We need a battery multicopter that sprays crops, for contractors who fly a small fleet all season and mend it themselves. Small terraced fields are too awkward for a tractor, and knapsack crews are hard to find. Plan on 300 sets a year. It carries 8 L and stays under 25 kg at take-off, because above that our customers fall into a harder licence class. I want 12 minutes of laden hover from one pack. The tank should empty in 7 minutes or less through a spray bar at least 1.1 m wide. It takes off from farm tracks, so keep it within 2.5 m over the turning rotors. In the van it gets a space 2.6 m long, 0.7 m wide and 0.75 m high.

It must use the cartridge pack that customers already own: 44.4 V, 852 Wh, 5.6 kg, 166 wide, 149 high and 360 mm long, with its power and CAN contacts in the front end. They change it in gloves, and the spraying gear has to come off without tools. A bent arm should be swapped at the field edge with hand tools. One dead motor mustn't drop it into the crop. It has to take a 2 g landing fully laden, days at 40 °C, dust, pesticide and a hose-down every evening.

The set includes the transmitter and whatever it takes to survey a field and hold spray lines within 10 cm. Anything that stands on the ground should fit ordinary 1/4-20 camera stands. Between our shop and our suppliers we can get machining, sheet metal, welding, casting, forging, plastics moulding and forming, printing, springs, coating, wiring and circuit boards. Nobody we work with does composite lay-up.

**Design reasoning**

**Lift, and one dead motor**

At 25 kg the aircraft weighs 245 N. Six single rotors would hover at 41 N each. If one stops, the opposite one must throttle back to keep balance, and four are left with 61 N each. A 660 mm rotor takes 0.95 N m at 34 N, so 61 N asks 1.7 N m. The motor I can fit gives 0.087 N m/A: 1.5 N m lasting at 17 A and 2.2 N m for a moment at 25 A. Six rotors are therefore too few.

Eight rotors leave six after the same failure. Even at 27.7 kg, which is what my parts and 8 L add up to, that averages 45 N and 1.27 N m each. In a flat ring, with 730 mm between axes for 70 mm of tip gap, eight would span 2.57 m over opposite rotors, more than the 2.5 m allowed. So I use six places: a single rotor at each corner and a counter-rotating pair on each side. The discs then cover 2.19 by 1.92 m. The lower rotor of a pair works in the upper one's wash, and I accept that loss. Opposite corners turn opposite ways, so with both stopped three rotors of each hand are left, at 45 N. If they turned the same way, the two side rotors left of that hand would need 68 N and 1.9 N m each to hold the heading, above the lasting 1.5 N m.

All eight drives are the same unit. Every motor leans 3.5° against its tube, so turning the unit over suits it to a corner, an upper or a lower place. The bearings are two 6900s. The speed controller sits under the finned motor seat, which is its heat sink. A dowel stands 9.5 or 13 mm off the axis according to hand, so a mechanic can't fit a rotor to the wrong motor.

**Into the van**

Only the corner arms need to fold. Folding them down fails: from pivot to motor rim is 526 + 46 = 572 mm, and the pivot is 562 mm above the ground. They swing outward through 82° instead and lie beside the side arms. With all blades parked along their arms, the aircraft is about 2.36 m long, 0.63 m wide and 0.68 m high.

Full thrust is 69 N, which puts 69 × 0.526 = 36 N m on a fold. The fork's cheeks are 41.4 mm apart between centres, so each takes about 880 N from the 8 mm pin. A sprung pin with a 5° taper locks the arm. The mechanical stop lies 0.1 mm beyond the locked position, so the taper seats first and takes up the play.

The arm tube is 25 × 0.8 in 7075-T6. At the knuckle's mouth it carries 69 N × 466 mm over 357 mm³, or 90 MPa. Even tripled at the cross-pin's hole, that stays under 300 MPa, against a yield near 500. Carbon tube would save about 0.2 kg over all eight arms, which doesn't settle the mass, and aluminium can be sawn and drilled in any repair shop.

**A body around the pack**

Laid across the shoulders, whose tops are 599 mm up, on 12 mm rails, the 149 mm pack would reach 760 mm, too high for the van. It goes through the middle instead, sliding in from behind on polyethylene rails to a blind-mate socket. Its 16 mm handle has 30 mm free behind it for a glove. A swing bar closes the bay, held by the same sprung pin as the folds.

That opening weakens the frame just where the arms' lift crosses. Two 1.5 mm aluminium bulkheads, two extruded shoulders, the bonded floor and a braced lattice on top close a torsion box round it. The bulkhead's corner beside the pack is swept at 14 mm radius. I estimate 120 MPa there at full thrust, against a yield near 160, so a load test comes early. The formed skins over the frame shed water, but the gap of up to 1 mm round the pack at the tail has no seal yet.

**Tank, legs and spray**

The legs belong to the sprayer. Four ball-lock pins and one hand-tightened plug release tank, pump, booms and legs together. The price is that the bare aircraft then has no legs and needs a stand, which isn't in the model yet.

A 2 g landing puts 135 N on each leg, with the foot about 263 mm outside the pin. Over the 118 mm between the leg's rail bolts and its upper screw, that makes about 300 N. I don't want that in a tank wall 2.4 mm thick, so a bent aluminium frame on the tank's roof takes the thrust and four rails tie the legs below. Below its neck each leg is a closed box of glass-filled nylon, with a replaceable shoe. In polyethylene, of about 1 GPa, I estimate sideways buckling at 420 N when new and 250 N at 40 °C, but 125 N after long creep under load, below the 135 N needed. The nylon should keep at least 2 GPa when damp, warm and long under load, which gives 420 × 2 = 840 N. It adds 0.3 kg over the four legs.

The filler is carried out behind the tail, where a jug can reach it. The tank's floor falls 1.5° to a sump, whose cap unscrews by hand for rinsing. Two nozzles of 0.67 L/min hang 1.21 m apart and empty 8 L in 6 minutes.

**What 300 sets a year allow**

Eight drives a set make 2,400 housings, seats and bells a year. That pays for moulds and dies, with the bearing and magnet seats turned afterwards. Rotors are moulded in glass-filled nylon, one tool for each hand, and need draft, a parting on the blade's mean surface and balancing. The large skins are vacuum-formed, so their walls lean and their openings are routed. The tank is rotationally moulded; its threaded bosses are blind and welded on outside. Frame plates are laser-cut and bent, which lets me change a hole without touching a tool. Shoulders, clamps and forks start as sawn extrusions. The boom fittings, two of each a set, are sintered nylon.

I buy the stators, magnets, bearings, contactor, converters, pump, nozzles, receivers, transmitter and stands.

**Wires**

Each drive may draw 25 A, so the supply is built for 200 A, and each outlet has a 30 A fuse. The looms run inside the arms. Their plugs measure 17.5 mm across the corners and pass an 18 mm bore in the knuckle. The sprayer has its own fuse and current-limited converter, so a short in wet wiring leaves the flight controller powered. Two satellite antennas 734 mm apart give heading, and a base station on a tripod gives the corrections. A second module like it, on a pole, surveys the field.

**Putting it together and mending it**

The frame is put together first and lowered into the tub; the forks' bolts later join its bulkheads to its shoulders. Power parts, hangers and arms follow, then the lattice and upper skin. The sprayer is built and leak-tested separately. Rotors go on last.

A corner arm comes off with its fork by four M4 bolts, once the top cover is open and the loom unplugged. The new loom is then fed in under the lattice, and its grommet sealed again. A side clamp comes off with both its arms and its mast by four M5 bolts, all from outside. Their nuts are pressed into the shoulder; loose ones would lie under the lattice and make it a bench job. The looms and antenna leads have to be unplugged and drawn out with the clamp, and the left mast's compass lead has its plug in the nose. Changing a motor means cutting its housing's sealant and laying a new bead.

**Check against the brief**

- Under 25 kg with 8 L: missed. I budgeted 16.9 kg dry, plus 4 kg of ground equipment. The parts add up to about 19.7 kg dry before cables, so at least 27.7 kg laden. Under 25 kg it carries 5.3 L at most. This is the cost of an aluminium frame and plastic skins without composites. For the buyer: 5.3 L less the weight of the cables, or 8 L in the harder licence class?
- 12 minutes: to be tested. 80 % of 852 Wh at an estimated 3.3 kW is 12.4 minutes, with almost nothing spare. Above 3.4 kW it fails, and the aircraft must get lighter.
- 2.5 m over the rotors: met, 2.19 m.
- Van space: met, 2.36 × 0.63 × 0.68 m, if the blades are parked by hand first.
- Spraying: met, 6 minutes and 1.21 m.
- Customers' pack: its 166 × 149 mm pass the 168 × 150.5 mm mouth. Whether the socket matches its contacts isn't shown, and has to be checked on a customer's pack. Changing it in gloves: to be tested, because the lock's 20 mm knob gives little to hold and may have to grow.
- Sprayer off without tools: met, four pins and one plug.
- Arm swap at the field edge: to be tested. Four bolts from outside free a corner arm, and four free a side clamp with both its arms. But the looms' sealant has to be renewed, and threading the looms and antenna leads has to be tried.
- One dead motor: to be tested. The average torque is there on paper, but the lower side rotors need more in the wash. Their torque must be measured and the control tried.
- 2 g landing: to be tested. On paper an old leg buckles at 840 N, against the 135 N needed, but the nylon's creep and impact need testing. The aircraft shouldn't be stored full.
- Heat, dust and hose-down: to be tested. Warm air leaves the body through only about 9 cm² of slots, so the temperature inside has to be worked out and the slots widened if need be. The pack's opening needs its seal first.
- Pesticide: not shown. Solvents in some sprays can crack the PC-ABS shells; they need a soak test under strain, or another plastic.
- Lines within 10 cm: to be tested.
- 1/4-20 stands: met, each module has a 1/4-20 insert 9 mm deep for a stud 6 mm long.
- 300 a year: the processes suit it; nothing is costed.
- Flying all season: open. Fatigue has still to be worked out at the bulkhead's swept corner and the arm tube's pin hole.

**Not to be released yet**

The model that follows doesn't carry 8 L under 25 kg: it is 2.7 kg over before cables. The buyer's answer on load, the landing test of the legs and the other open points above hold up its release.

design.py (build123d, millimetres) builds the pieces and their assembly, and ends with product, the parts list, where each made piece names the folder of its shop programs. Its other words: bodies: what moves as one, the first standing still; joins: how the copies of a body hold; joints: a tree, each at 0 in the pose drawn; stops: copies that meet at the end of a range; springs: their two ends; cables: drawn only; order: each copy with the way it comes from, and how far; show: about six seconds of the product at work; beside: lies by the product; yearly: how many are made in a year; spec: the ratings, loads, sizes and flows of such a product; drives: what moves each axis; tools: tool points with their payload; balances: it walks, flies, swims or balances. Part 1 of 4:

FILE: design.py
"""Eight-rotor crop sprayer with its transmitter, surveying module and base station. The nose points to -y, and +x is the aircraft's left."""
import math
from functools import cache

from build123d import *


SUB, CUT_TO = Mode.SUBTRACT, Mode.INTERSECT
SIDES = (1, -1)
inside_r, room_corner = 1.2, 1.7  # where the walls of a moulding meet inside: half the wall or more; the least radius between its upright walls

tube_d, tube_wall = 25, 0.8
motor_lean = 3.5  # of every motor's axis against its tube
fold_x, fold_y, fold_z = 319, 108, 562
arm_rise, arm_splay, arm_reach = 4.5, 8, 526
fold_range = 90 - arm_splay
pair_x, pair_z, pair_lean, pair_gap = 760.5, 571, 4.5, 67
side_reach = 406  # from a side tube's root to its motor's axis
tube_stop = 118  # from a tube's outer end to the motor's axis
side_bolt_s = 20

# Motor housing: z = 0 is the joint of its halves, +z points to the rotor, -x to the body
head_r, housing_back, housing_wall, housing_gap = 46, 16, 1.7, 0.4
neck_plan = [(-121, -17, 3), (-97, -28, 20), (-25, -32, 3), (-25, 32, 3), (-97, 28, 20), (-121, 17, 3)]
sleeve_r, sleeve_end, sleeve_mid, sleeve_pad = 15.6, -160, -139, 16.2
cross_bolt_x = -148
ears = [(x, s * y, top) for x, y, top in ((-72, 34.5, 4), (-131, 21.5, 7)) for s in SIDES]  # the rear pair holds the tube, and has the deeper rib
ear_t, ear_depth, neck_top = 3.2, 12.5, 27
motor_screws = [(35 * math.cos(math.radians(a)), 35 * math.sin(math.radians(a))) for a in range(45, 360, 90)]
motor_screw_z = -7.2
limiter_d, limiter_flange = 6, (8.6, 0.8)  # metal sleeves take the preload wherever a loaded screw passes plastic
esc_x, esc_z, esc_size = -25, 6, (124, 36)  # the board's back faces the motor seat
esc_holes = [(-48, -9), (11, -14.5), (11, 14.5)]  # one screw into the housing, two into the seat
esc_inlet, esc_bus, esc_phases = (-46, 7.5), (-58.6, -11), [(-6, y) for y in (-11, 0, 11)]
sink_plan, sink_z = [(-42, -17, 3), (-16, -17, 3), (-16, 17, 3), (-42, 17, 3)], esc_z + 1

# Motor
seat_z, seat_floor, seat_lip, seat_boss_top, fin_top, fin_count = 10, 2, 9.5, 17.5, 21.5, 30
stator_r, stator_bore, stator_z, stator_h, coil_count = 40.5, 30, 22, 10, 24
magnet_r, magnet_z = 44, 22.5
bearing_bore, bearing_d, bearing_w, bearing_zs = 10, 22, 6, (10, 25)  # 6900
bearing_gap = bearing_zs[1] - bearing_zs[0] - bearing_w
outer_spacer, inner_spacer = (19, bearing_d - 0.1, bearing_gap), (10.2, 13, bearing_gap - 0.02)
post_top, circlip_z, circlip_d = 33.5, 31, 23  # DIN 472, 22 x 1
bell_top, bell_hub_r, spoke_count = 43, 18, 6
spigot_d, shaft_end, shaft_groove = 12, 7, (9.6, 8.3, 9.4)  # DIN 471, 10 x 1
shaft_bore, shaft_bore_top = 6.5, 42
lead_holes, lead_hole_d = [(esc_x + x, -y) for x, y in esc_phases], 6
sink_screws = [(esc_x + x, -y) for x, y in esc_holes[1:]]
esc_post = (esc_x + esc_holes[0][0], -esc_holes[0][1])

# Rotor: radius, leading edge, trailing edge, blade angle, thickness
blade_rows = [(12, 12, -12, 0, 4.2), (30, 12, -14, 3, 4.2), (55, 15, -22, 15, 4.2), (85, 19, -30, 19, 4.2), (120, 20, -32, 16, 4.1), (160, 19, -30, 12.5, 3.8),
              (200, 17, -26, 10, 3.4), (240, 15, -21, 8.5, 3), (275, 13, -16, 7.5, 2.5), (302, 11, -12, 6.8, 2), (319, 9, -8, 6.4, 1.7), (330, 6, -4, 6.2, 1.4)]
blade_camber, blade_land, edge_span, edge_t = 0.035, 0.9, (26, 329), 0.3
hub_h, hub_plate_h, hub_screw_r = 4.5, 2.5, 12
hub_holes = [(0, spigot_d), (-hub_screw_r, 4.3), (hub_screw_r, 4.3)]
key_d, key_hole_d, key_y = 3, 3.2, {1: 9.5, -1: -13}  # each hand has its own place for the dowel, so a rotor seats only on a motor that turns its way
key_seat_d = key_d - 0.02  # reamed under size, for an ISO 2338 m6 dowel to be pressed in
blade_z = bell_top + hub_h / 2

# Fold and lock
fork_w, fork_half, cheek, cheek_nose = 36, 18.2, 5, 26
fork_bolt_zs = (-30, 28)
fork_bolts = [(x, z) for x in (-12.5, 12.5) for z in fork_bolt_zs]
fork_plate, fork_rim, fork_root, fold_stop = 4, 4.5, 0.8, 17
stop_play = 0.1  # more than the milled stop and the knuckle stray, so the taper lock always seats first
knuckle_half, lug, collar_d, collar_from, collar_end, socket_from = 17, 9, 29, 25, 60, 27
knuckle_pin_x, knuckle_bore, bore_from, socket_d, pivot_d, bush_d = 46, 18, 15, tube_d + 0.1, 8, 10
pivot_shoulder, pivot_head, pivot_af, pivot_thread = -fork_half - cheek - 0.2, (fork_half + cheek, fork_half + cheek + 3.5), 13, 10
lock_r, lock_d, lock_stroke, lock_tip, lock_collar = 17, 7, 6.5, -11.5, -29
lock_mouth, lock_taper, lock_bush, lock_reserve = 3.3, 5, 7, 1.5  # the taper locks itself, and the pin may follow wear by its reserve
barrel_floor, barrel_end, barrel_af = -46, -49, 13
lock_spring_d, lock_spring_wire, lock_preload = 6.7, 0.7, 6
cable_bore, floor_bore = 21, 14  # a loom's XT60 plug, 17.5 across its corners, passes the fork's grommet and the knuckle

floor_z, keel_z, seam_z, skin, tail_y, tub_x = 524, 473, 599, 1.2, 254, 299
deck_skin, glue_line = 1, 0.1
notch_x, notch_gap, notch_r = 288, 0.5, 8  # the frame leaves the tub through a notch at each side
tub_plan = [(84, -256, 20), (264, -145, 10), (282, -96, 8), (tub_x, -96, 10.5), (tub_x, 96, 10.5), (282, 96, 8), (275, 182, 16), (110, 266, 16)]
tub_lean = [4, 22, 4, 4, 4, 22, 10, 4]  # how far each wall stands in at the floor
keel_half = 112
keel_plan = [(keel_half, -208, 14), (keel_half, 290, 14)]
deck_plan = [(44, -283, 90), (94, -263, 40), (338, -102, 14), (337, 124, 40), (318, 178, 24), (110, 272, 40)]
cover_plan = [(41, -263, 80), (88, -240, 40), (288, -96, 24), (301, 132, 30), (282, 170, 22), (105, 240, 40)]
cover_z, cover_rake, cover_crown, crown_rx, crown_ry = 631, 2.5, 35, 2600, 1150
gasket_h, gasket_free = 1.9, 3
hatch_plan = [(33, -154, 6), (121, -190, 8), (192, -70, 60), (268, 102, 14), (250, 142, 14), (159, 176, 12)]
hatch_mid, hatch_rise, hatch_r, hatch_wall, hatch_heading = (150, -8), 16, 850, 1.6, 67
hatch_screws, hatch_gap = [(122, -74), (170, 74)], 0.3
hatch_dish, hatch_seam, hatch_grip = (83, 30, 52, 3), 36, (42, 40)  # the dish's place along the cover, its length, width and depth; the seam's place; the finger recess in each long edge
vent_plan = [(128, -36, 8), (178, -50, 8), (214, 40, 8), (160, 54, 8)]
filter_t, drain_d, keel_drains, access_d = 0.6, 4, [(0, -190), (0, 235)], 7
lamp_plan, lamp_foot = [(-20, -52, 5), (20, -52, 5), (39, -10, 5), (-39, -10, 5)], 23
eye_plan, eye_along, eye_z, eye_depth = [(-64, -30, 6), (64, -30, 6), (92, 30, 5), (-92, 30, 5)], 98, 562, 26
nose_rows = [(-323, [(53, 509), (60, 534), (57, 551)]), (-240, [(58, 459), (88, 508), (66, 570)]), (-213, [(59, 457), (92, 508), (68, 574)])]
nose_wall, nose_ear, nose_plate_half, nose_flange = 1.5, (100, 505), 68, 28
nose_shut_off = 3
nose_back, nose_bolts, nose_cable = nose_rows[-1][0], [(-56, -230), (56, -230)], (0, -232)
controller_size, controller_z, controller_holes, damper_h = (96, 44), 490, [(x, y) for x in (-43, 43) for y in (-17, 17)], 11
weight_size, weight_tape = (68, 38, 1.5), 0.5  # 30 g that tune the controller's mount
controller_sockets = [(28, -17), (16, 17), (0, 17), (-32, 17), (-17, 17), (-17, -17), (28, 17)]  # sprayer, lamp, power board, 12 V, radio, receiver and compass

# Frame and battery bay
sheet_t, thin_t, bend_r, clinch_m3, clinch_m4, clinch_m5, standoff_m4 = 1.5, 1.2, 1.5, 4.2, 5.4, 6.4, 7.1
frame_x, frame_y, frame_top, frame_foot, sill_foot = 338, 86, 649, 18, 11
foot_xs, sill_half, crest_half, crest_w = (keel_half + 24, 253), keel_half - 10, 190, 20
keel_sweep = 14  # the arms' lift passes this corner of a bulkhead on its way round the battery
shoulder_z, shoulder_wall, shoulder_port, shoulder_web, shoulder_toe = (fold_z - 35, seam_z), 3, 3.6, 1.6, 279
lattice_t, lattice_half, lattice_bar, lattice_knee, lattice_foot = 1, 81, 9, 192, (299, 312)  # with the bulkheads, the shoulders and the tub's floor, the lattice closes a torsion box
lattice_xs, lattice_y, lattice_toe_y = (-183, -61, 61, 183), 74, 60
battery_size, battery_z, battery_front = (166, 360, 149), 486, -104  # the pack's standard sizes
grip_room, grip_d = (120, 84, 45), 16  # 30 free behind, above and below the pack's handle, for a gloved hand
bay_half, rail_in, rail_front, rail_screws = 86.5, 76, -122, (-50, 170)
rail_screw_x, rail_screw_z = 81.2, 481.5
plug_z, plug_pitch, plug_t, pillar_at = 528, 52, 2, (98, 606)
power_size, power_z, power_holes, power_gap = (140, 64), 572, [(x, y) for x in (-48, 48) for y in (-26, 26)], 8
outlet_x, outlet_zs, outlet_pitch, bus_x, bus_zs = 61, (553, 564, 575, 586), 7.2, 33, (567.5, 574.5, 581.5, 588.5)
aux_xs, aux_z, header_xs, header_z = (-19.5, -6.5, 6.5, 19.5), 586, (-17, 0, 17), 598  # converter, main switch, live tap and sprayer; contactor, controller and battery
link_w, link_t, link_pitch, pole_x, return_x = 14, 2, 26, 10, 31
terminal_size, terminal_pins = (16, 8), (6, 2.54, 1.5)  # pins in a row, their pitch and holes
power_inlets = [(return_x, plug_z + link_pitch), (-pole_x, plug_z + link_pitch)]  # plus and minus
power_face = rail_front - power_gap - 1.6
link_y = power_face - terminal_size[1]
contactor_x, contactor_z, contactor_pitch = (pole_x + return_x) / 2, plug_z - link_pitch, 56
box_x, box_z, box_pitch = 150, 612, 60
bezel_plan, bezel_t, bezel_rim = [(keel_half - 1, 470, 10), (keel_half + 5, 518, 8), (134, 528, 8), (146, 602, 10), (104, 651, 10)], 2.5, 4
payload_hole = (150, 134)
latch_w, latch_t, latch_z, latch_wave, latch_swing = 18, 3, 4.6, 0.8, 270
latch_lock = 20  # from the second tie rod to the sprung pin
tie_d, tie_journal, tie_thread = 10, 8, 12
switch_at = (-106, 570)

# Shoulders
clamp_z, clamp_half, clamp_rear, clamp_front, clamp_flange, clamp_wall = (499, seam_z), 16, (356, 364), (392.5, 397), 4, 2
clamp_bolts = [(y, z) for y in (-23, 23) for z in (546, 578)]
loom_hole_z, loom_hole_d, coax_hole_z, coax_hole_d = 552, 22, 579, 8
mast_x, mast_screws, mast_rim, radome_size, radome_z = 367, [(360, -8), (360, 8)], 646, 74, (641, 677)
mast_wall, mast_neck, mast_brim = 2, mast_rim - 20, mast_rim - 5
aerial_at, aerial_len, aerial_plate_t, aerial_hole_depth, mast_hole_depth = (380, -23), 170, 2, 10, 12
radome_screws, radome_seat, radome_wall, antenna_t = [(mast_x, -28.5), (mast_x, 28.5)], mast_rim - 3, 1.6, 1.2

# Sprayer
tank_x, tank_y, tank_corner, tank_top, tank_bottom, tank_fall, tank_wall, tank_r = 228, 115, 296, 416, 282, 1.5, 2.4, 10
recess_size, recess_z = (236, 164), 330
bulge_y, bulge_z, bulge_face, bulge_slope = 178, 321, (0, 147, 391), 55
filler_at, filler_slope, filler_bore = (0, 256, 392), 65, 44  # the mouth lies behind the tail, open to the sky
spout_half, spout_plan = 38, [(100, 326), (294, 349), (294, 408), (100, 408)]
neck_thread, neck_h, cap_grip = (52, 2), 30, 13
insert_d, insert_h, insert_flange_d = 12, 7, 28  # blind bosses, welded on the whole wall
sump_x, sump_z, sump_size = 162, 254, 66
drain_bore, drain_thread, drain_h, drain_gasket, outlet_flange = 28, (36, 2), 18, 1.6, (33, 2)
leg_root, leg_half, leg_web, head_wall, loop_wall = (209, 87), 14, 2.2, 4, 3
leg_wall, leg_skin, leg_rim, leg_neck_z = 3, 2.4, 1.8, 333  # below its neck the leg is a box, closed by a welded cover
insert_flange, leg_standoff = 1.5, 22
leg_seat, leg_neck = 30, insert_flange - thin_t + leg_standoff  # how far the leg stands out at its lower and its upper screw
shoe_t, shoe_h, shoe_screw, leg_groove = 2.2, 18, (279, 12), [(53, 249), (144, 54), (170, 45)]
leg_plan = [(insert_flange, 444, 6), (insert_flange, 290, 20), (131, 37, 34), (247, 13, 20), (258, shoe_t, 6), (292, shoe_t, 6), (292, 24, 6), (157, 63, 20),
            (45, 302, 40), (leg_seat, leg_neck_z + 5, 10), (leg_seat, 356, 30), (leg_neck, 384, 30), (leg_neck, 444, 6)]
leg_top, leg_lead, leg_float = leg_plan[0][1], 3, 2.5  # the slot for the pin takes up the scatter of the tank
loop_plan = [(152, 55, 5), (288, 17, 3), (250, 122, 14)]
leg_screw_zs, leg_bolts, leg_pin = (346, 395), [(36, 290), (46, 264)], (12, 432)
support_t, support_z, support_screw_x, side_tie_z, rail_toe = 2.5, (290, 318), 88, (294, 318), 252
yoke_z, yoke_window, yoke_lip, yoke_tab, yoke_apron = tank_top + 0.3, (414, 170, 30), (170, 97, 9), (13, 384), (tank_x + 3, 52, 383)  # the frame on the tank's roof
yoke_studs, yoke_stud_h = [(219, s * 18) for s in SIDES], 6
hanger_size, hanger_end, hanger_wall, socket_wall, hanger_flare = (31, 35), 421, 1.6, 2.8, 1.2
hanger_ear, hanger_pad, hanger_beam = 29, 3.5, (20, 19)
boom_d, boom_wall, boom_z, boom_end, boom_clamp_x, boom_screw_y, boom_pin_x = 16, 0.8, 393, 618, 362, 18, 250
brace_y, brace_foot, brace_t = -5, (-20, 310), 2
nozzle_x, drop_z, barb_z = 605, (258, 372), 314
cradle_half, cradle_y, cradle_screws = 78, 44, [(x, y) for x in (-69, 69) for y in (-58, 58)]
hood_size, hood_z, hood_screws = (116, 180), (156, 218), [(x, y) for x in (-62, 62) for y in (-78, 78)]
inlet_at, tee_at, pump_screws = (-30, 170), (-106, 172), [(x, y) for x in (-16, 16) for y in (-28, 28)]
level_at, guard_size = (sump_x, 62), (22, 122)
sensor_screws = [(-38, 0), (38, 0)]
sprayer_at, sprayer_size, sprayer_holes = (-41.5, 18), (100, 24), [(-45, 0), (45, 0)]  # the sprayer's controller
sprayer_sockets = [(34, 0), (21, -1), (9, -8), (-3, -8)]  # payload link, pump, level sensor and ground sensor
cradle_toe, cradle_lip, cradle_tab, hood_wall, guard_toe = 18, 68, 32, 1.5, 30
hood_cable_d, hood_port, pump_motor_z = 12, 184, 186
socket_flange, nozzle_stud = 5, 20
pinch_z, brace_w, drop_bore, barb_spigot = 18, 16, 8.5, 7  # pinch_z: from the boom's axis to a collar's screw
barb_len, inlet_x, tee_half, outlet_drop, barb_collar = 15, 66, 10, 26, 14

# Ground set
kit_heading = -64
transmitter_at, pole_at, tripod_at = (400, -575), (985, -384), (1120, -1068)
pole_h, tripod_h = 1032, 1086
module_size, module_corner, module_half, module_seam, module_wall = (138, 118), 17, 32, 20, 2.2
module_screws = [(x, y) for x in (-52, 52) for y in (-42, 42)]
button_xs, button_z, module_aerials, module_aerial_z, indicator_z = (-30, 0, 30), 5, (-22, 22), -9, -16
module_gap, jack_z = 0.8, 4
receiver_z, receiver_screws, well_top = -6, [(-40, 8), (40, 8)], module_seam - 3


# ---------------------------------------------------------------- sketches and plain solids

def sin(a):
    return math.sin(math.radians(a))


def cos(a):
    return math.cos(math.radians(a))


def tan(a):
    return math.tan(math.radians(a))


def whole(half):
    """A symmetric outline from its +x half."""
    return [*half, *[(-p[0], *p[1:]) for p in half[::-1]]]


def oblong(w, h, r, x=0, y=0):
    return [(x + i * w / 2, y + j * h / 2, r) for i, j in ((-1, -1), (1, -1), (1, 1), (-1, 1))]


def outline(points, inset=0, least=0.4):
    """A face through corners (x, y) or (x, y, radius), its sides moved in by inset: one size, or one for each side. No radius shrinks below least."""
    count, corners = len(points), [Vector(*p[:2]) for p in points]
    turn = math.copysign(1, sum(a.cross(b).Z for a, b in zip(corners, corners[1:] + corners[:1])))
    insets = inset if isinstance(inset, list) else [inset] * count
    ways = [(b - a).normalized() for a, b in zip(corners, corners[1:] + corners[:1])]
    edges, ends = [], []
    for k, (corner, after) in enumerate(zip(corners, ways)):
        before = ways[k - 1]
        bend = before.cross(after).Z
        corner += (after * insets[k - 1] - before * insets[k]) * (turn / bend)
        if len(points[k]) < 3:
            ends.append((corner, corner))
            continue
        r = max(points[k][2] - math.copysign(1, bend * turn) * min(insets[k - 1], insets[k]), least)
        half = math.acos(before.dot(after)) / 2
        ends.append((corner - before * (r * math.tan(half)), corner + after * (r * math.tan(half))))
        edges.append(Edge.make_three_point_arc(ends[k][0], corner + (after - before).normalized() * (r / math.cos(half) - r), ends[k][1]))
    edges += [Edge.make_line(a[1], b[0]) for a, b in zip(ends, ends[1:] + ends[:1])]
    return Face(Wire(edges))


def level(face, z):
    return face.moved(Location((0, 0, z)))


def joined(faces):
    return Solid.make_loft([f.outer_wire() for f in faces], ruled=True)


def rim_at(solid, z):
    return solid.edges().filter_by(lambda e: abs(e.bounding_box().min.Z - z) + abs(e.bounding_box().max.Z - z) < 0.01)


def eased(solid, *zs):
    """The solid with its rims at these heights rounded."""
    return solid.fillet(inside_r, [edge for z in zs for edge in rim_at(solid, z)])


def stack(points, *levels, rounded=(), least=0.4):
    """A drafted solid: the outline at each (height, inset). As the room in a moulding, it has round corners at the levels whose numbers stand in rounded."""
    solid = joined([level(outline(points, inset, room_corner if rounded else least), z) for z, inset in levels])
    return eased(solid, *[levels[k][0] for k in rounded]) if rounded else solid


def half_section(points):
    """A face through (radius, z), to revolve about Z."""
    return Plane.XZ * outline(points)


def spun(points, x=0, y=0):
    return Solid.revolve(half_section(points), 360, Axis.Z).moved(Location((x, y, 0)))


def peg(x, y, z0, d0, z1, d1):
    return spun([(0, z0), (d0 / 2, z0), (d1 / 2, z1), (0, z1)], x, y)


def rod(a, b, d):
    a, b = Vector(a), Vector(b)
    return Solid.make_cylinder(d / 2, (b - a).length, Plane(a, z_dir=b - a))


def post(x, y, z0, z1, d):
    return rod((x, y, z0), (x, y, z1), d)


def slab(xs, ys, zs):
    low = [min(v) for v in (xs, ys, zs)]
    return Solid.make_box(*[abs(v[1] - v[0]) for v in (xs, ys, zs)], Plane(low))


def pointing(at, way):
    """A place whose z points that way: where a screw's head bears, and where the head looks."""
    return Location(Plane(at, z_dir=way))


def spot(place, *xyz):
    return (place * Pos(*xyz)).position


def heading(place, *xyz):
    return (spot(place, *xyz) - place.position).normalized()


# ---------------------------------------------------------------- places

FLIP, ABOUT = Rot(180, 0, 0), Rot(0, 0, 180)
HALVES = [Location(), ABOUT]
CORNERS = [(1, -1), (-1, -1), (-1, 1), (1, 1)]
tube_axis = Pos(0, 0, -sleeve_mid * tan(motor_lean)) * Rot(0, -motor_lean, 0)  # in a drive unit; x runs outward along the tube
fork_places = [Pos(sx * fold_x, sy * fold_y, fold_z) * Rot(0, 0, 90 - 90 * sy) for sx, sy in CORNERS]
hinge_places = [place * Rot(arm_rise, 0, 0) for place in fork_places]
arm_places = [place * Rot(0, 0, 90 - arm_splay * sx * sy) for place, (sx, sy) in zip(hinge_places, CORNERS)]
knuckle_places = [place if sx * sy > 0 else place * FLIP for place, (sx, sy) in zip(arm_places, CORNERS)]
lock_places = [place * Pos(0, lock_r, 0) for place in hinge_places]
unit_places = [place * Pos(arm_reach, 0, 0) * FLIP * tube_axis.inverse() for place in arm_places]
unit_places += [half * Pos(pair_x, 0, pair_z) * Rot(0, -pair_lean, 0) * way * Pos(0, 0, pair_gap / 2) for half in HALVES for way in (Location(), FLIP)]
tube_places = [place * tube_axis for place in unit_places]

# Each rotor: its name, its hand from above (1 is anticlockwise) and its blades' angle against the arm
rotors = [("front left", -1, 103), ("front right", 1, 72), ("rear right", 1, 107), ("rear left", -1, 85), ("left upper", -1, 78), ("left lower", 1, 104), ("right upper", 1, 107), ("right lower", -1, 90)]
hangs = [heading(place, 0, 0, 1).Z < 0 for place in unit_places]
spin_places = [place * Rot(0, 0, -angle if down else angle) for place, down, (_, _, angle) in zip(unit_places, hangs, rotors)]
rotor_places = [place * Pos(0, 0, blade_z) * (Rot(0, 180, 0) if down else Location()) for place, down in zip(spin_places, hangs)]

cover_place = Pos(0, 0, cover_z) * Rot(cover_rake, 0, 0)
eye_way = (Vector(*tub_plan[1][:2]) - Vector(*tub_plan[0][:2])).normalized()
eye_draft = math.degrees(math.atan(tub_lean[0] / (seam_z - floor_z)))
eye_places = [Pos(s * (tub_plan[0][0] + eye_way.X * eye_along), tub_plan[0][1] + eye_way.Y * eye_along, seam_z) * Rot(0, 0, s * math.degrees(math.asin(eye_way.Y)))
              * Rot(90 + eye_draft, 0, 0) * Pos(0, eye_z - seam_z, 0) for s in SIDES]
leg_places = [Pos(sx * leg_root[0], sy * leg_root[1], 0) * Rot(0, 0, math.degrees(math.atan2(sy, sx))) * Rot(90, 0, 0) for sx, sy in CORNERS]
hanger_places = [place * Pos(leg_pin[0], 0, 0) * Rot(-90, 0, 0) for place in leg_places]
hanger_at = (leg_root[0] + leg_pin[0] * cos(45), leg_root[1] + leg_pin[0] * sin(45))
hanger_bolts = [(hanger_at[0] + s * hanger_ear, t * hanger_at[1]) for t in SIDES for s in SIDES]
filler_place = Pos(filler_at) * Rot(-90 + filler_slope, 0, 0)
esc_place = Pos(esc_x, 0, esc_z) * FLIP  # in a drive unit
module_places = [Pos(*at, h + module_half) * Rot(0, 0, kit_heading) for at, h in ((pole_at, pole_h), (tripod_at, tripod_h))]
transmitter_place = Pos(*transmitter_at, 0) * Rot(0, 0, kit_heading)


# ---------------------------------------------------------------- drive unit

def housing_head(inset=0, room=False):
    corner = [inside_r] * room
    return spun([(0, inset - housing_back), (head_r - 7 - inset / 2, inset - housing_back, *corner), (head_r - 0.6 - inset, inset / 2 - 9, *corner), (head_r - inset, 0),
                 (head_r - inset + (0.3 if inset else -0.4), seat_z + inset), (0, seat_z + inset)])


def housing_neck(inset=0, rounded=()):
    levels = [(inset - housing_back, 7 + inset / 2), (inset / 2 - 9, 0.6 + inset), (0, inset)]
    return stack(neck_plan, *levels, *([(seat_z + inset, inset - 0.4)] if inset else []), rounded=rounded)


def cover_neck(inset=0, room=False):
    """The hump over the neck; it falls toward the sleeve and ends in a wall beside the motor."""
    levels = (housing_gap - inset, inset), (13 - inset / 2, 1 + inset), (neck_top - inset, 9 + inset / 2)
    with BuildPart() as hump:
        add(stack(neck_plan, *levels, least=room_corner if room else 0.4))
        split(bisect_by=Plane((-68, 0, neck_top - inset), z_dir=(-sin(11), 0, cos(11))), keep=Keep.BOTTOM)
        add(peg(0, 0, -5, 2 * (head_r + 0.5 + inset), 35, 2 * (head_r + 2 + inset)), mode=SUB)
        if room:
            fillet(hump.faces().filter_by(lambda face: face.normal_at().Z > 0.9).edges(), inside_r)
    return hump.part


def sleeve(side):
    """Half of the sleeve that grips the tube, with the pad of its cross bolt."""
    with BuildPart() as half:
        add(rod((sleeve_end - 1, 0, -side), (-tube_stop, 0, -side), 2 * sleeve_r + 1.4))
        add(peg(cross_bolt_x, 0, 0, 11, side * sleeve_pad, 9.5))
        split(bisect_by=Plane((0, 0, housing_gap * (side > 0)), z_dir=(0, 0, side)))
        split(bisect_by=Plane((sleeve_end, 0, 0), z_dir=(1, 0, -side * tan(2))))
    return half.part


def tube_seat(side):
    """The tube's bed, eased at the joint so that the halves close on the tube."""
    with BuildPart() as bed:
        add(rod(spot(tube_axis, sleeve_end - 30, 0, 0), spot(tube_axis, 4 - tube_stop, 0, 0), tube_d))
        add(stack(oblong(74, tube_d, 0.5, 4 - tube_stop - 37), (-side * 3, -0.5), (side * 4.5, 0.6)))
    return bed.part


def motor_pocket(x, y, grow=0):
    return peg(x, y, -housing_back - 1 + grow / 2, 9.4 + 2 * grow, motor_screw_z + grow, 9 + 2 * grow)


@cache
def make_motor_housing():
    with BuildPart() as housing:
        add([housing_head(), housing_neck(), sleeve(-1)])
        for x, y, _ in ears:
            add([peg(x, y, -ear_depth, 6.8, 0, 7.2), stack(oblong(2.2, 8, 0.8, x, y - math.copysign(5, y)), (3.5 - ear_depth, 0.15), (0, 0))])
        add([housing_head(housing_wall, room=True), housing_neck(housing_wall, rounded=(0, 1)), tube_seat(-1)], mode=SUB)
        for x, y in motor_screws:
            for boss in (motor_pocket(x, y, 1.5) & housing_head(housing_wall / 2), peg(x, y, motor_screw_z, 9.5, seat_z, 9.1)):
                add(boss)
                fillet(housing.edges(Select.NEW), housing_wall / 2)
            add([motor_pocket(x, y), peg(x, y, motor_screw_z - 1, limiter_d + 0.04, seat_z + 1, limiter_d + 0.4)], mode=SUB)
        add(peg(*esc_post, -housing_back + 1, 6.6, esc_z - 1.6, 6))
        add(peg(*esc_post, housing_wall - housing_back, 2.1, esc_z, 2.5), mode=SUB)
        add([peg(x, y, -ear_depth - 1, 2.6, 1, 2.9) for x, y, _ in ears], mode=SUB)
        add(post(cross_bolt_x, 0, -20, 0, 4.4), mode=SUB)
    return housing.part


def board_notch():
    """The speed controller passes under the cover's end wall."""
    return stack(oblong(20, esc_size[1] + 3, 1, -head_r), (-1, 0), (seat_z, 0.4))


@cache
def make_neck_cover():
    """Each ear stands on the housing's boss by a land, so its screw draws nothing across the sealant's gap."""
    with BuildPart() as cover:
        add([cover_neck(), sleeve(1)])
        for x, y, top in ears:
            add([stack(oblong(8, 16, 3.9, x, y - math.copysign(4, y)), (housing_gap, 0), (ear_t, 0.1)), post(x, y, 0, housing_gap, 7)])
            add([peg(x, y, ear_t, 7.6, top, 7.4), stack(oblong(2.8, 10, 0.8, x, y - math.copysign(6, y)), (ear_t, 0), (top, 0.1))])
        add([cover_neck(housing_wall, room=True), tube_seat(1), board_notch()], mode=SUB)
        add([peg(x, y, 0, 3.8, top + 1, 4) for x, y, top in ears], mode=SUB)
        add(post(cross_bolt_x, 0, 0, 20, 4.4), mode=SUB)
    return cover.part


@cache
def make_neck_seal():
    """Sealant, formed in place: it fills the joint of the halves, and the slot between the cover and the motor."""
    rim, half = seat_z + seat_floor, neck_plan[3][1] - 1.5
    with BuildPart() as seal:
        extrude(make_neck_cover().faces().filter_by_position(Axis.Z, housing_gap - 0.01, housing_gap + 0.01), housing_gap, dir=(0, 0, -1))
        bead = spun([(head_r, 0), (head_r + 0.7, 0), (head_r + 1.15, rim), (head_r - 0.1, rim), (head_r, seat_z), (head_r - 0.4, seat_z)])
        add((bead & slab((-60, 0), (-half, half), (0, rim))) - board_notch())
    return seal.part


def seat_ribs():
    """The ring of cooling fins, the bosses of the four screws, and underneath the speed controller's heat sink and bosses."""
    root = seat_z + seat_floor - 0.5
    fin = stack(oblong(4, 4.8, 0.9, head_r - 2.3), (root, 0), (fin_top, 0.45))
    return [*[fin.rotate(Axis.Z, 360 * k / fin_count) for k in range(fin_count)], *[peg(x, y, root, 8.6, seat_boss_top, 7.8) for x, y in motor_screws],
            stack(sink_plan, (sink_z, 0.2), (seat_z, 0)), *[peg(x, y, esc_z, 6.6, seat_z, 7) for x, y in sink_screws]]


def lead_windows():
    return [post(x, y, sink_z - 1, seat_z + seat_floor + 1, lead_hole_d) for x, y in lead_holes]


@cache
def make_thermal_pad():
    """Under the six transistors: 6.5 W at 17 A cross it with 3 K, and leave by the seat's fins."""
    with BuildPart() as pad:
        extrude(level(outline(sink_plan, [1, 3, 1, 1]), esc_z), sink_z - esc_z, dir=(0, 0, 1))
        add(lead_windows(), mode=SUB)
    return pad.part


@cache
def make_motor_seat():
    floor, low = seat_z + seat_floor, bearing_zs[0]
    with BuildPart() as seat:
        revolve(half_section([(seat_lip, low - 2), (13.4, low - 2), (13.6, seat_z), (head_r, seat_z), (head_r - 0.1, floor), (17.6, floor, 1), (16.8, stator_z), (stator_bore / 2, stator_z),
                              (stator_bore / 2, post_top - 0.5), (stator_bore / 2 - 0.5, post_top), (bearing_d / 2 + 0.4, post_top), (bearing_d / 2, post_top - 0.4),
                              (bearing_d / 2, circlip_z + 1.1), (circlip_d / 2, circlip_z + 1.1), (circlip_d / 2, circlip_z), (bearing_d / 2, circlip_z), (bearing_d / 2, low), (seat_lip, low)]), Axis.Z)
        add(seat_ribs())
        add([*lead_windows(), *[post(x, y, seat_z - 1, seat_boss_top + 1, 4) for x, y in motor_screws], *[post(x, y, esc_z, floor + 1, 3) for x, y in sink_screws]], mode=SUB)
    return seat.part


@cache
def make_stator():
    with BuildPart() as stator:
        revolve(half_section([(stator_bore / 2 + 0.02, stator_z), (stator_r, stator_z), (stator_r, stator_z + stator_h), (stator_bore / 2 + 0.02, stator_z + stator_h)]), Axis.Z)
        with PolarLocations(0, coil_count):
            add(stack(oblong(12, 5.8, 2, 32.5), (stator_z - 3, 0), (stator_z + stator_h + 3, 0)))
    return stator.part


@cache
def make_ring(bore, outside, height):
    with BuildPart() as ring:
        with BuildSketch():
            Circle(outside / 2)
            Circle(bore / 2, mode=SUB)
        extrude(amount=height)
    return ring.part


def make_magnet_ring():
    return make_ring(2 * stator_r + 0.7, 2 * magnet_r - 0.04, stator_h)


def make_bearing_spacer():
    return make_ring(*outer_spacer)


def make_inner_spacer():
    """A little shorter than the outer spacer, which sets the preload."""
    return make_ring(*inner_spacer)


bell_land, magnet_top = bearing_zs[1] + bearing_w, magnet_z + stator_h
bell_outside = [(head_r, magnet_z), (head_r - 0.35, 34.5, 1.5), (41, 39, 3), (bell_hub_r + 0.2, 41.5)]
bell_inside = [(6.9, 36.2, 0.8), (16.5, 36.2), (17.5, 39), (39.8, 36.6, 1.5), (42.8, magnet_top + 1), (43, magnet_top)]


def bell_windows():
    window = stack([(22, -6.5, 3), (37.5, -15.5, 3), (39.5, 0, 30), (37.5, 15.5, 3), (22, 6.5, 3)], (34.8, 1.5), (bell_top, 1))
    return [window.rotate(Axis.Z, 360 * k / spoke_count) for k in range(spoke_count)]


@cache
def make_bell():
    r = bearing_bore / 2
    with BuildPart() as bell:
        revolve(half_section([(magnet_r + 0.4, magnet_z), *bell_outside, (bell_hub_r, bell_top), (r + 0.4, bell_top), (r, bell_top - 0.4), (r, bell_land), (6.5, bell_land), *bell_inside,
                              (magnet_r, magnet_top), (magnet_r, magnet_z + 0.4)]), Axis.Z)
        add(bell_windows(), mode=SUB)
        add([*[post(s * hub_screw_r, 0, 34, bell_top + 1, 4) for s in SIDES], *[post(0, y, 34, bell_top + 1, key_seat_d) for y in key_y.values()]], mode=SUB)
    return bell.part


def shaft_profile():
    """0.04 tight in the bell."""
    r, top = bearing_bore / 2, bell_top + hub_h + hub_plate_h - 0.5
    return [(0, shaft_end), (r - 0.4, shaft_end), (r, shaft_end + 0.4), (r, bell_land), (r + 0.02, bell_land + 0.1), (r + 0.02, bell_top), (spigot_d / 2 - 0.02, bell_top),
            (spigot_d / 2 - 0.02, top - 0.5), (spigot_d / 2 - 0.52, top), (0, top)]


@cache
def make_motor_shaft():
    with BuildPart() as shaft:
        revolve(half_section(shaft_profile()), Axis.Z)
        d, low, high = shaft_groove
        revolve(half_section([(d / 2, low), (6, low), (6, high), (d / 2, high)]), Axis.Z, mode=SUB)
        add(post(0, 0, shaft_end, shaft_bore_top, shaft_bore), mode=SUB)
    return shaft.part


@cache
def make_hub_plate():
    with BuildPart() as plate:
        with BuildSketch():
            SlotOverall(2 * bell_hub_r, 22)
            Circle(spigot_d / 2 + 0.1, mode=SUB)
            with GridLocations(2 * hub_screw_r, 0, 2, 1):
                Circle(2.2, mode=SUB)
        extrude(amount=hub_plate_h)
    return plate.part


def mean_line(row, hand, f):
    """The point of a blade section's mean line at the share f of its chord, from the leading edge."""
    r, front, back, angle, _ = row
    y = front + (back - front) * f
    return Vector(r, hand * y, y * tan(angle) + blade_camber * (front - back) * min(angle / 6, 1) * (4 * f * (1 - f) - 0.9))


@cache
def blade(hand, grow=0):
    shares, wires = (0, 0.04, 0.12, 0.25, 0.4, 0.6, 0.8, 1), []
    for row in blade_rows:
        halves = [Vector(0, 0, grow + blade_land / 2 + (row[4] - blade_land) / 2 * 2.6 * math.sqrt(f) * (1 - f)) for f in shares]
        middles = [mean_line(row, hand, f or -grow / (row[1] - row[2])) for f in shares]
        top, bottom = ([middle + h * s for middle, h in zip(middles, halves)] for s in SIDES)
        marks = [math.sqrt(f) for f in shares]
        wires.append(Wire([Edge.make_spline(top, parameters=marks), Edge.make_line(top[-1], bottom[-1]), Edge.make_spline(bottom, parameters=marks), Edge.make_line(bottom[0], top[0])]))
    return Solid.make_loft(wires)


@cache
def make_rotor(hand, drilled=True):
    """One piece over the whole chord."""
    with BuildPart() as rotor:
        Cylinder(bell_hub_r, hub_h, rotation=(0, 0, 90))
        with PolarLocations(0, 2):
            add(blade(hand))
        if drilled:
            add([*[post(x, 0, -5, 5, d) for x, d in hub_holes], post(0, key_y[hand], -5, 5, key_hole_d)], mode=SUB)
    return rotor.part


@cache
def make_leading_edge(hand):
    """The resin that takes a strike: a sheath round the blade's nose, bonded to both faces. It carries only itself."""
    with BuildPart() as edge:
        add(blade(hand, edge_t))
        add(slab(edge_span, (0, hand * 40), (-30, 30)), mode=CUT_TO)
        add(blade(hand), mode=SUB)
    return edge.part


@cache
def make_board(size, holes, pins=()):
    """Screw holes are (x, y), and the holes of heavy pins (x, y, d)."""
    with BuildPart() as board:
        with BuildSketch():
            RectangleRounded(*size, 3)
            for x, y, d in [*[(*hole, 3.2) for hole in holes], *pins]:
                with Locations((x, y)):
                    Circle(d / 2, mode=SUB)
        extrude(amount=1.6)
    return board.part


def make_speed_controller():
    return make_board(esc_size, tuple(esc_holes), (*[(esc_inlet[0], esc_inlet[1] + s * outlet_pitch / 2, 2.7) for s in SIDES], *[(x, y, 3) for x, y in esc_phases]))


def make_power_board():
    count, pitch, d = terminal_pins
    field = [pitch * (n - (count - 1) / 2) for n in range(count)]
    outlets = [(s * outlet_x + t * outlet_pitch / 2, z - power_z, 4.5) for s in SIDES for t in SIDES for z in outlet_zs]
    return make_board(power_size, tuple(power_holes), (*outlets, *[(x + i, z - power_z + j, d) for x, z in power_inlets for i in field for j in field]))


def make_sprayer_controller():
    return make_board(sprayer_size, tuple(sprayer_holes))


def make_flight_controller():
    return make_board(controller_size, tuple(controller_holes))


@cache
def make_damper_weight():
    with BuildPart() as weight:
        with BuildSketch():
            RectangleRounded(*weight_size[:2], 3)
        extrude(amount=weight_size[2])
    return weight.part


# ---------------------------------------------------------------- arms and folds

def cross_bolt_line():
    """The housing's cross bolt, in the tube's own coordinates."""
    return [spot(tube_axis.inverse(), cross_bolt_x, 0, z) for z in (tube_d, -tube_d)]


@cache
def make_arm_tube(folding):
    root = socket_from - arm_reach if folding else -side_reach
    with BuildPart() as tube:
        with BuildSketch(Plane.YZ.offset(root)):
            Circle(tube_d / 2)
            Circle(tube_d / 2 - tube_wall, mode=SUB)
        extrude(amount=-tube_stop - root)
        add(rod(*cross_bolt_line(), 4.1), mode=SUB)
        if folding:
            add(post(knuckle_pin_x - arm_reach, 0, -20, 20, 4.1), mode=SUB)
        else:
            add(rod((root + side_bolt_s, -20, 0), (root + side_bolt_s, 20, 0), 4.1), mode=SUB)
    return tube.part


def fork_section(stock=0):
    """The extrusion in (y, z): an upright back, and cheeks that rise with the arm. Its slot has stock for the mill."""
    back, outer, inner, stop = frame_y - fold_y, fork_half + cheek, fork_half - stock, stock - fold_stop
    rise = lambda v, w: (v * cos(arm_rise) - w * sin(arm_rise), v * sin(arm_rise) + w * cos(arm_rise))
    root = lambda w: (back + fork_plate, (back + fork_plate) * tan(arm_rise) + w / cos(arm_rise), fork_root)
    tip, low, high = cheek_nose + 1, fork_bolt_zs[0] - fork_rim, fork_bolt_zs[1] + fork_rim
    return [(back, low), (back + fork_plate, low), root(-outer), rise(tip, -outer), rise(tip, -inner), rise(stop, -inner),
            rise(stop, inner), rise(tip, inner), rise(tip, outer), root(outer), (back + fork_plate, high), (back, high)]


def cheek_plan():
    side = fork_w / 2
    return [(side + 3, -40), (side + 3, -8), (side - 8, cheek_nose, 10), (8 - side, cheek_nose, 10), (-side - 3, -8), (-side - 3, -40)]


@cache
def make_fold_fork():
    rise = Rot(arm_rise, 0, 0)
    with BuildPart() as fork:
        extrude(Plane.YZ * outline(fork_section()), fork_w / 2, both=True)
        add(rise * stack(cheek_plan(), (-50, 0), (50, 0)), mode=CUT_TO)
        add([rise * post(0, 0, -30, 30, pivot_d), rise * post(0, lock_r, -30, 0, 10)], mode=SUB)
        add([rod((x, -30, z), (x, frame_y - fold_y + fork_plate + 0.1, z), 4.5) for x, z in fork_bolts], mode=SUB)
        add(rod((0, -30, 0), (0, -10, 0), cable_bore), mode=SUB)
    return fork.part


def knuckle_plan():
    """Two flats meet the fork's back just as a lock hole comes over the pin: the rear one in flight, the outer one when folded."""
    flat = fold_stop - stop_play
    rear = lambda s: (-flat * cos(arm_splay) - s * sin(arm_splay), -flat * sin(arm_splay) + s * cos(arm_splay))
    heel = -flat * tan(fold_range / 2)
    return [(collar_end, -flat), (collar_end, flat), (collar_from - 3, flat, 9), (9, 25, 10), (-7, 25, 10), (*rear(13), 2), (heel, -flat, flat + 0.5)]


lock_holes = [(lock_r * cos(a), lock_r * sin(a)) for a in (arm_splay, 90)]


@cache
def make_knuckle():
    with BuildPart() as knuckle:
        extrude(outline(knuckle_plan()), knuckle_half, both=True)
        add(slab((collar_from, 70), (-30, 30), (-30, 30)), mode=SUB)
        add(rod((collar_from, 0, 0), (collar_end, 0, 0), collar_d))
        add(slab((-30, collar_from - 3), (-30, 30), (lug - knuckle_half, knuckle_half - lug)), mode=SUB)
        add(Rot(0, 90, 0) * spun([(0, bore_from - knuckle_bore / 2 * tan(20)), (knuckle_bore / 2, bore_from), (knuckle_bore / 2, socket_from), (socket_d / 2, socket_from), (socket_d / 2, collar_end - 0.5), (socket_d / 2 + 0.5, collar_end), (0, collar_end)]), mode=SUB)
        add([post(knuckle_pin_x, 0, -20, 20, 4.1), *[post(x, y, -20, 20, bush_d) for x, y in [(0, 0), *lock_holes]]], mode=SUB)
    return knuckle.part


def pivot_pin_profile():
    """One journal through both cheeks and both lugs, 0.04 free; the nut seats on its shoulder, and the thread carries no load."""
    r, tip = pivot_d / 2 - 0.02, pivot_shoulder - pivot_thread
    return [(2.4, tip), (3, tip + 0.6), (3, pivot_shoulder - 1.5), (2.3, pivot_shoulder - 1.5), (2.3, pivot_shoulder), (r - 0.3, pivot_shoulder), (r, pivot_shoulder + 0.3), (r, pivot_head[0])]


@cache
def make_pivot_pin():
    with BuildPart() as pin:
        with BuildSketch(Plane.XY.offset(pivot_head[0])):
            RegularPolygon(pivot_af / 2, 6, major_radius=False)
        extrude(amount=pivot_head[1] - pivot_head[0])
        revolve(half_section([(0, pivot_shoulder - pivot_thread), *pivot_pin_profile(), (0, pivot_head[0])]), Axis.Z)
    return pin.part


def lock_cone(z):
    """The radius of the lock's tapered seat."""
    return lock_mouth - (z + knuckle_half) * tan(lock_taper)


knob_top = barrel_end - lock_reserve


def lock_pin_profile():
    r, end, step = lock_d / 2 - 0.02, knob_top - 7, barrel_floor + lock_stroke
    shoulder = -knuckle_half - (r - lock_mouth) / tan(lock_taper)
    return [(0, end), (1.5, end), (2, end + 0.5), (2, step), (2.5, step), (2.5, lock_collar), (r, lock_collar), (r, shoulder), (lock_cone(lock_tip - 0.6), lock_tip - 0.6), (lock_cone(lock_tip) - 0.6, lock_tip), (0, lock_tip)]


def lock_bush_profile():
    """0.04 tight in the lug."""
    r, low, high = bush_d / 2 + 0.02, -knuckle_half, lock_bush - knuckle_half
    return [(lock_mouth, low), (r, low), (r, high - 0.4), (r - 0.4, high), (lock_cone(high), high)]


@cache
def make_lock_bush():
    with BuildPart() as bush:
        revolve(half_section(lock_bush_profile()), Axis.Z)
    return bush.part


@cache
def make_lock_pin():
    with BuildPart() as pin:
        revolve(half_section(lock_pin_profile()), Axis.Z)
    return pin.part


@cache
def make_lock_barrel():
    seat = -fork_half - cheek
    with BuildPart() as barrel:
        with BuildSketch(Plane.XY.offset(barrel_end)):
            RegularPolygon(barrel_af / 2, 6, major_radius=False)
        extrude(amount=seat - barrel_end)
        revolve(half_section([(0, seat), (4.3, seat), (4.3, seat + 1.5), (5, seat + 1.5), (5, -fork_half - 0.5), (4.5, -fork_half), (0, -fork_half)]), Axis.Z)
        add([post(0, 0, barrel_floor, 0, lock_d), post(0, 0, barrel_end, 0, 4.2)], mode=SUB)
    return barrel.part


def lock_knob_profile():
    return [(0, knob_top - 10), (9, knob_top - 10), (10, knob_top - 9), (10, knob_top - 6), (5, knob_top - 4), (5, knob_top - 0.5), (4.5, knob_top), (0, knob_top)]


@cache
def make_lock_knob():
    with BuildPart() as knob:
        revolve(half_section(lock_knob_profile()), Axis.Z)
        add(post(0, 0, knob_top - 11, 0, 4), mode=SUB)
    return knob.part


def make_lock_spring():
    return make_ring(lock_spring_d - 2 * lock_spring_wire, lock_spring_d, lock_collar - barrel_floor)


def clamp_section():
    """The extrusion in (x, y): a cable groove behind, and two walls that carry the tubes."""
    inner = clamp_half - clamp_wall
    half = [(clamp_front[1], clamp_half - 3), (clamp_front[1] - 3, clamp_half), (frame_x + clamp_flange, clamp_half), (frame_x + clamp_flange, 30), (frame_x, 30), (frame_x, inner), (clamp_rear[0], inner)]
    return [*half, *[(x, -y) for x, y in half[::-1]]], [(clamp_rear[1], -inner), (clamp_front[0], -inner), (clamp_front[0], inner), (clamp_rear[1], inner)]

@cache
def make_side_clamp():
    outside, void = clamp_section()
    with BuildPart() as clamp:
        extrude(level(outline(outside) - outline(void), clamp_z[0]), clamp_z[1] - clamp_z[0], dir=(0, 0, 1))
        for place in tube_places[4:6]:
            add(rod(spot(place, -side_reach - 4, 0, 0), spot(place, 60 - side_reach, 0, 0), socket_d), mode=SUB)
            add(rod(spot(place, side_bolt_s - side_reach, -20, 0), spot(place, side_bolt_s - side_reach, 20, 0), 4.2), mode=SUB)
        add([rod((frame_x - 1, y, z), (frame_x + 10, y, z), 5.5) for y, z in clamp_bolts], mode=SUB)
        add(rod((clamp_rear[0] - 1, 0, coax_hole_z), (clamp_rear[1] + 1, 0, coax_hole_z), coax_hole_d), mode=SUB)
        add([post(x, y, clamp_z[1] - mast_hole_depth, clamp_z[1], 4) for x, y in mast_screws], mode=SUB)
        add([post(x, y, clamp_z[0], clamp_z[0] + aerial_hole_depth, 4) for x, y in mast_screws], mode=SUB)
    return clamp.part


@cache
def make_antenna_plate():
    """It holds the rod antenna clear of the boom."""
    (x, y), (ax, ay) = mast_screws[1], aerial_at
    with BuildPart() as plate:
        extrude(outline([(x - 6, y + 6, 5), (x - 6, -y - 6, 5), (ax - 4, ay - 7, 5), (ax + 7, ay - 7, 6), (ax + 7, ay + 4, 6), (x + 6, y + 6, 5)]), aerial_plate_t, dir=(0, 0, 1))
        add([*[post(*at, 0, aerial_plate_t, 4.5) for at in mast_screws], post(ax, ay, 0, aerial_plate_t, 5.3)], mode=SUB)
    return plate.part


def mast_body(inset=0):
    foot, size = oblong(28, 36, 4, mast_x), radome_size - 2 * radome_wall - 1
    head = oblong(size, size, 6, mast_x)
    return joined([level(outline(plan, side + inset), z) for plan, side, z in ((foot, 0, seam_z + inset * 1.3), (foot, -0.8, mast_neck + inset / 2), (head, 0.2, mast_brim + inset / 2), (head, 0, mast_rim + inset))])


mast_floor, mast_cable_x = seam_z + 1.3 * mast_wall, mast_x + 7


def mast_well(x, y, grow=0):
    return peg(x, y, mast_neck, 6.6 + 2 * grow, radome_seat + 2 * grow, 6.2 + 2 * grow)


@cache
def make_mast():
    with BuildPart() as mast:
        add(eased(mast_body(), mast_neck))
        add(eased(mast_body(mast_wall), mast_floor, mast_brim + mast_wall / 2), mode=SUB)
        for x, y in radome_screws:
            add(mast_well(x, y, 1.5) & mast_body(1))
            add([mast_well(x, y), post(x, y, radome_seat - 1, mast_rim, 3.3)], mode=SUB)
        add([*[post(x, y, seam_z - 1, seam_z + 5, 4.4) for x, y in mast_screws], post(mast_cable_x, 0, seam_z - 1, seam_z + 5, 7)], mode=SUB)
    return mast.part


def radome_body(inset=0, rounded=()):
    low, high = radome_z
    return stack(oblong(radome_size, radome_size, 8.4, mast_x), (low - inset, inset - 0.1), (high - 11 - inset / 2, inset + 1.4), (high - 5 - inset, 7 + inset / 2), (high - inset, 24), rounded=rounded)


@cache
def make_radome():
    with BuildPart() as radome:
        add(radome_body())
        add(radome_body(radome_wall, rounded=(1, 2)), mode=SUB)
        for x, y in radome_screws:
            foot = mast_rim + antenna_t
            add(peg(x, y, foot, 6, radome_z[1], 6.8) & radome_body(1))
            add(peg(x, y, foot, 2.4, foot + 12, 2.2), mode=SUB)
    return radome.part


# ---------------------------------------------------------------- body

@cache
def tub_body(inset=0):
    """The lower shell as a solid, or with inset its room: upright eye walls, a notch for each fold, and a keel for the battery."""
    leans = [*tub_lean, *tub_lean[-2::-1], tub_lean[0]]
    share = lambda z: [inset + lean * (seam_z - z) / (seam_z - floor_z) for lean in leans]
    low, high = floor_z + inset, seam_z + 6
    with BuildPart() as hull:
        add(stack(whole(tub_plan), (low, share(low)), (high, share(high))))
        fillet(rim_at(hull.part, low), 5 - inset)
    with BuildPart() as keel:
        add(stack(whole(keel_plan), (keel_z + inset, 3 + inset), (floor_z + 10, inset - 0.6)))
        fillet(rim_at(keel.part, keel_z + inset), 5 - inset)
    return hull.part + keel.part


def eye_window():
    return outline(eye_plan, 3.5)


tub_holes = [*[(s * x, y, floor_z, limiter_d + 0.5) for s in SIDES for x, y in hanger_bolts], *[(x, y, floor_z, 4.5) for x, y in nose_bolts], (*nose_cable, floor_z, floor_bore), *[(x, y, keel_z, drain_d) for x, y in keel_drains],
             *[(s * rail_screw_x, y, keel_z, 3.9) for s in SIDES for y in rail_screws], (*payload_hole, floor_z, 16.5)]
keel_lean = 3.6 / (floor_z + 10 - keel_z)
access_places = [pointing((s * rail_screw_x, keel_plan[0][1] + 3 - keel_lean * (rail_screw_z - keel_z), rail_screw_z), (0, -1, -keel_lean)) for s in SIDES]  # for the front rail screws' driver


def frame_notch(side):
    return oblong(100, 2 * (frame_y + notch_gap), notch_r, side * (notch_x + 50))


@cache
def make_lower_shell():
    with BuildPart() as shell:
        add(tub_body())
        extrude(level(outline(whole(deck_plan)), seam_z - skin), skin, dir=(0, 0, 1))
        add(tub_body(skin), mode=SUB)
        add(slab((-400, 400), (-400, tail_y - glue_line), (0, seam_z)), mode=CUT_TO)
        add([stack(frame_notch(s), (floor_z - 1, 0), (seam_z + 1, 0)) for s in SIDES], mode=SUB)
        add([place * Solid.extrude(level(eye_window(), -5), (0, 0, 8)) for place in eye_places], mode=SUB)
        add([post(x, y, z - 1, z + 3, d) for x, y, z, d in tub_holes], mode=SUB)
        add([place * post(0, 0, -3, 1, access_d) for place in access_places], mode=SUB)
    return shell.part


@cache
def deck_body(inset=0):
    ledge = cover_place * level(outline(whole(cover_plan), inset / 2 - 4), -gasket_h - inset)
    return joined([level(outline(whole(deck_plan), inset - 0.6), seam_z - 10), level(outline(whole(deck_plan), inset + 0.5), seam_z + 9 - inset / 2), ledge])


def deck_openings():
    """The hatch under the top cover, and the notch that the battery passes."""
    return outline(whole(cover_plan), 10), outline(oblong(2 * bay_half, 40, 7, 0, cover_plan[-1][1] + 23))


@cache
def make_upper_shell():
    with BuildPart() as shell:
        add(deck_body())
        add(deck_body(deck_skin), mode=SUB)
        add(slab((-400, 400), (-400, tail_y - glue_line), (seam_z + glue_line, 700)), mode=CUT_TO)
        extrude([level(face, seam_z) for face in deck_openings()], 80, dir=(0, 0, 1), mode=SUB)
    return shell.part


@cache
def make_cover_gasket():
    """At its free thickness: the cover's rim sinks into it by a third."""
    with BuildPart() as gasket:
        extrude(level(outline(whole(cover_plan), -1) - outline(whole(cover_plan), 7), -gasket_h), gasket_free, dir=(0, 0, 1))
    return gasket.part


@cache
def crown(inset=0):
    """All that lies under the top cover's crown."""
    top, r, reach = cover_crown - inset, crown_ry - inset, 320
    low = top - reach * reach / (2 * r)
    with BuildPart() as dome:
        with BuildSketch(Plane.YZ):
            with BuildLine():
                Bezier((-reach, low), (0, 2 * top - low), (reach, low))
                Polyline((reach, low), (reach, -80), (-reach, -80), (-reach, low))
            make_face()
        revolve(axis=Axis((0, 0, cover_crown - crown_rx), (0, 1, 0)), revolution_arc=18)
    return dome.part.rotate(Axis((0, 0, cover_crown - crown_rx), (0, 1, 0)), -9)


def crown_z(x, y):
    return cover_crown - x * x / (2 * crown_rx) - y * y / (2 * crown_ry)


@cache
def cover_body(inset=0):
    lean = tan(30)
    with BuildPart() as dome:
        add(stack(whole(cover_plan), (-8, inset / cos(30) - 8 * lean), (40, inset / cos(30) + 40 * lean)))
        add(crown(inset), mode=CUT_TO)
        fillet(dome.faces().sort_by(Axis.Z)[-1].edges(), 7 - inset)
    return dome.part


def mirrored(points, side):
    return [(side * p[0], *p[1:]) for p in points]


def cover_windows():
    """The lamp's window, and under each intake cover a vent and the holes for the two bosses that locate the top cover."""
    bosses = [spot(cover_place.inverse(), s * x, y, spot(cover_place, x, y, crown_z(x, y)).Z - deck_skin / 2) for s in SIDES for x, y in hatch_screws]
    return [outline(lamp_plan), *[outline(mirrored(vent_plan, s)) for s in SIDES], *[level(Face(Wire.make_circle(6.65, Plane((p.X, p.Y, 0)))), 0) for p in bosses]]


@cache
def make_top_cover():
    with BuildPart() as cover:
        add(cover_body())
        add(cover_body(deck_skin), mode=SUB)
        split(bisect_by=Plane.XY)
        extrude(cover_windows(), 50, dir=(0, 0, 1), mode=SUB)
    return cover.part


@cache
def make_vent_filter(side):
    """It lets air through the vent and keeps water out."""
    with BuildPart() as patch:
        add(stack(mirrored(vent_plan, side), (0, -6), (50, -6)))
        add(crown(deck_skin), mode=CUT_TO)
        add(crown(deck_skin + filter_t), mode=SUB)
    return patch.part


def hatch_place(side):
    """Square to the crown at the middle of an intake cover, with x along it."""
    x, y = side * hatch_mid[0], hatch_mid[1]
    normal = Vector(x / crown_rx, y / crown_ry, 1).normalized()
    along = Vector(side * cos(hatch_heading), sin(hatch_heading))
    return cover_place * Location(Plane((x, y, crown_z(x, y)), along - normal * along.dot(normal), normal))


def hatch_dome(side, inset=0):
    r, reach = hatch_r - inset, 260
    with BuildPart() as dome:
        with BuildSketch(Plane.XZ):
            with BuildLine():
                arc = CenterArc((0, hatch_rise - hatch_r), r, 90, -math.degrees(math.asin(reach / r)))
                Polyline(arc @ 1, (reach, -70), (0, -70), arc @ 0)
            make_face()
        revolve()
    return hatch_place(side) * dome.part


@cache
def hatch_body(side, inset=0):
    with BuildPart() as hump:
        add(cover_place * stack(mirrored(hatch_plan, side), (8, inset - 3), (56, inset + 9)))
        add(hatch_dome(side, inset), mode=CUT_TO)
    return hump.part


def hatch_room(side):
    with BuildPart() as room:
        add(hatch_body(side, hatch_wall))
        fillet(room.faces().filter_by(GeomType.SPHERE).edges(), inside_r)
    return room.part


hatch_seat = frame_top + lattice_t + 2.4


def hatch_well(x, y, grow=0):
    return peg(x, y, hatch_seat - grow * 1.2, 8.4 + 2 * grow, 700, 10.4 + 2 * grow)


def hatch_hollow(side, grow=0):
    """The dish round the rear screw."""
    along, length, width, depth = hatch_dish
    place = hatch_place(side) * Pos(0, 0, hatch_rise - hatch_r) * Rot(0, math.degrees(along / hatch_r), 0) * Pos(0, 0, hatch_r)
    return place * stack(oblong(length, width, 13), (-depth - grow, depth - grow / 2), (2, -2 - 1.5 * grow), rounded=(0,))


@cache
def make_intake_cover(side):
    place = hatch_place(side)
    with BuildPart() as hatch:
        add(hatch_body(side))
        add([hatch_room(side), cover_place * crown(-hatch_gap)], mode=SUB)
        add(hatch_hollow(side, hatch_wall) & hatch_dome(side, hatch_wall / 2))
        fillet(hatch.edges(Select.NEW), inside_r)
        for x, y in mirrored(hatch_screws, side):
            add(hatch_well(x, y, 2) & hatch_dome(side, hatch_wall / 3))
            fillet(hatch.edges(Select.NEW), inside_r)
            add([hatch_well(x, y), post(x, y, frame_top - 1, hatch_seat + 1, 4.5)], mode=SUB)
        add(hatch_hollow(side), mode=SUB)
        for plan in (oblong(3, 200, 0.5, hatch_seam), *[oblong(*hatch_grip, 5, 0, s * 62) for s in SIDES]):
            add(place * stack(plan, (0, 1), (20, 0)) - hatch_dome(side, 0.5), mode=SUB)
        for along in (118, 126, 134):  # louvres
            at = spot(place, along, 0, 0)
            add(Pos(at.X, at.Y, 0) * Rot(0, 0, 90 + side * (hatch_heading - 90)) * stack(oblong(3.4, 46, 1.6), (640, 0), (700, 0)), mode=SUB)
    return hatch.part


@cache
def make_status_lamp():
    with BuildPart() as lamp:
        add(stack(lamp_plan, (lamp_foot, 0.1), (40, 0.1)))
        add(stack(lamp_plan, (lamp_foot, -4), (40, -4)) & crown(deck_skin + 0.3))
        add(crown(-0.6), mode=CUT_TO)
    return lamp.part


def duct_funnel(inset=0, rounded=()):
    return stack(eye_plan, (2 + inset, 4 + inset * 0.6), (inset - eye_depth, 14 + inset), rounded=rounded)


@cache
def make_intake_duct():
    with BuildPart() as duct:
        extrude(outline(eye_plan), 2, dir=(0, 0, 1))
        add(duct_funnel())
        fillet(duct.faces().filter_by_position(Axis.Z, -0.01, 0.01)[0].inner_wires()[0].edges(), inside_r)
        add(duct_funnel(1.6, rounded=(1,)), mode=SUB)
        add([stack(mirrored([(2, -13, 2), (50, -13, 2), (62, 13, 2), (2, 13, 2)], s), (-eye_depth - 1, 0), (3 - eye_depth, 0)) for s in SIDES], mode=SUB)  # the throat and its bar
    return duct.part


@cache
def make_duct_filter():
    with BuildPart() as patch:
        extrude(level(outline(eye_plan, 14), -eye_depth), filter_t, dir=(0, 0, -1))
    return patch.part


def nose_body(inset=0):
    shifts = (inset, inset / 4, inset)
    return joined([Plane.XZ.offset(-y - shift) * outline(whole([(*p, 4) for p in half]), inset) for (y, half), shift in zip(nose_rows, shifts)])


def nose_room():
    with BuildPart() as room:
        add(nose_body(nose_wall))
        fillet(room.faces().sort_by(Axis.Y)[0].edges(), inside_r)
    return room.part


def nose_relief(gap=0.3):
    """The lower shell's front, which the nose closes against. Under the shell's floor the edge falls away, so that the mould's halves shut at an angle."""
    front, back = tub_plan[0][1] - gap, nose_back + 40
    foot, top = front + tub_lean[0], floor_z - gap
    return Solid.extrude(Plane.YZ.offset(-150) * outline([(front, seam_z), (foot, top), (back, top - (back - foot) * tan(nose_shut_off)), (back, seam_z)]), (300, 0, 0))


def nose_drain():
    return Plane.XZ.offset(-nose_back) * stack(oblong(drain_d, 10, 1, 0, nose_rows[-1][1][0][1]), (-1, 0), (drain_d, 0.2))
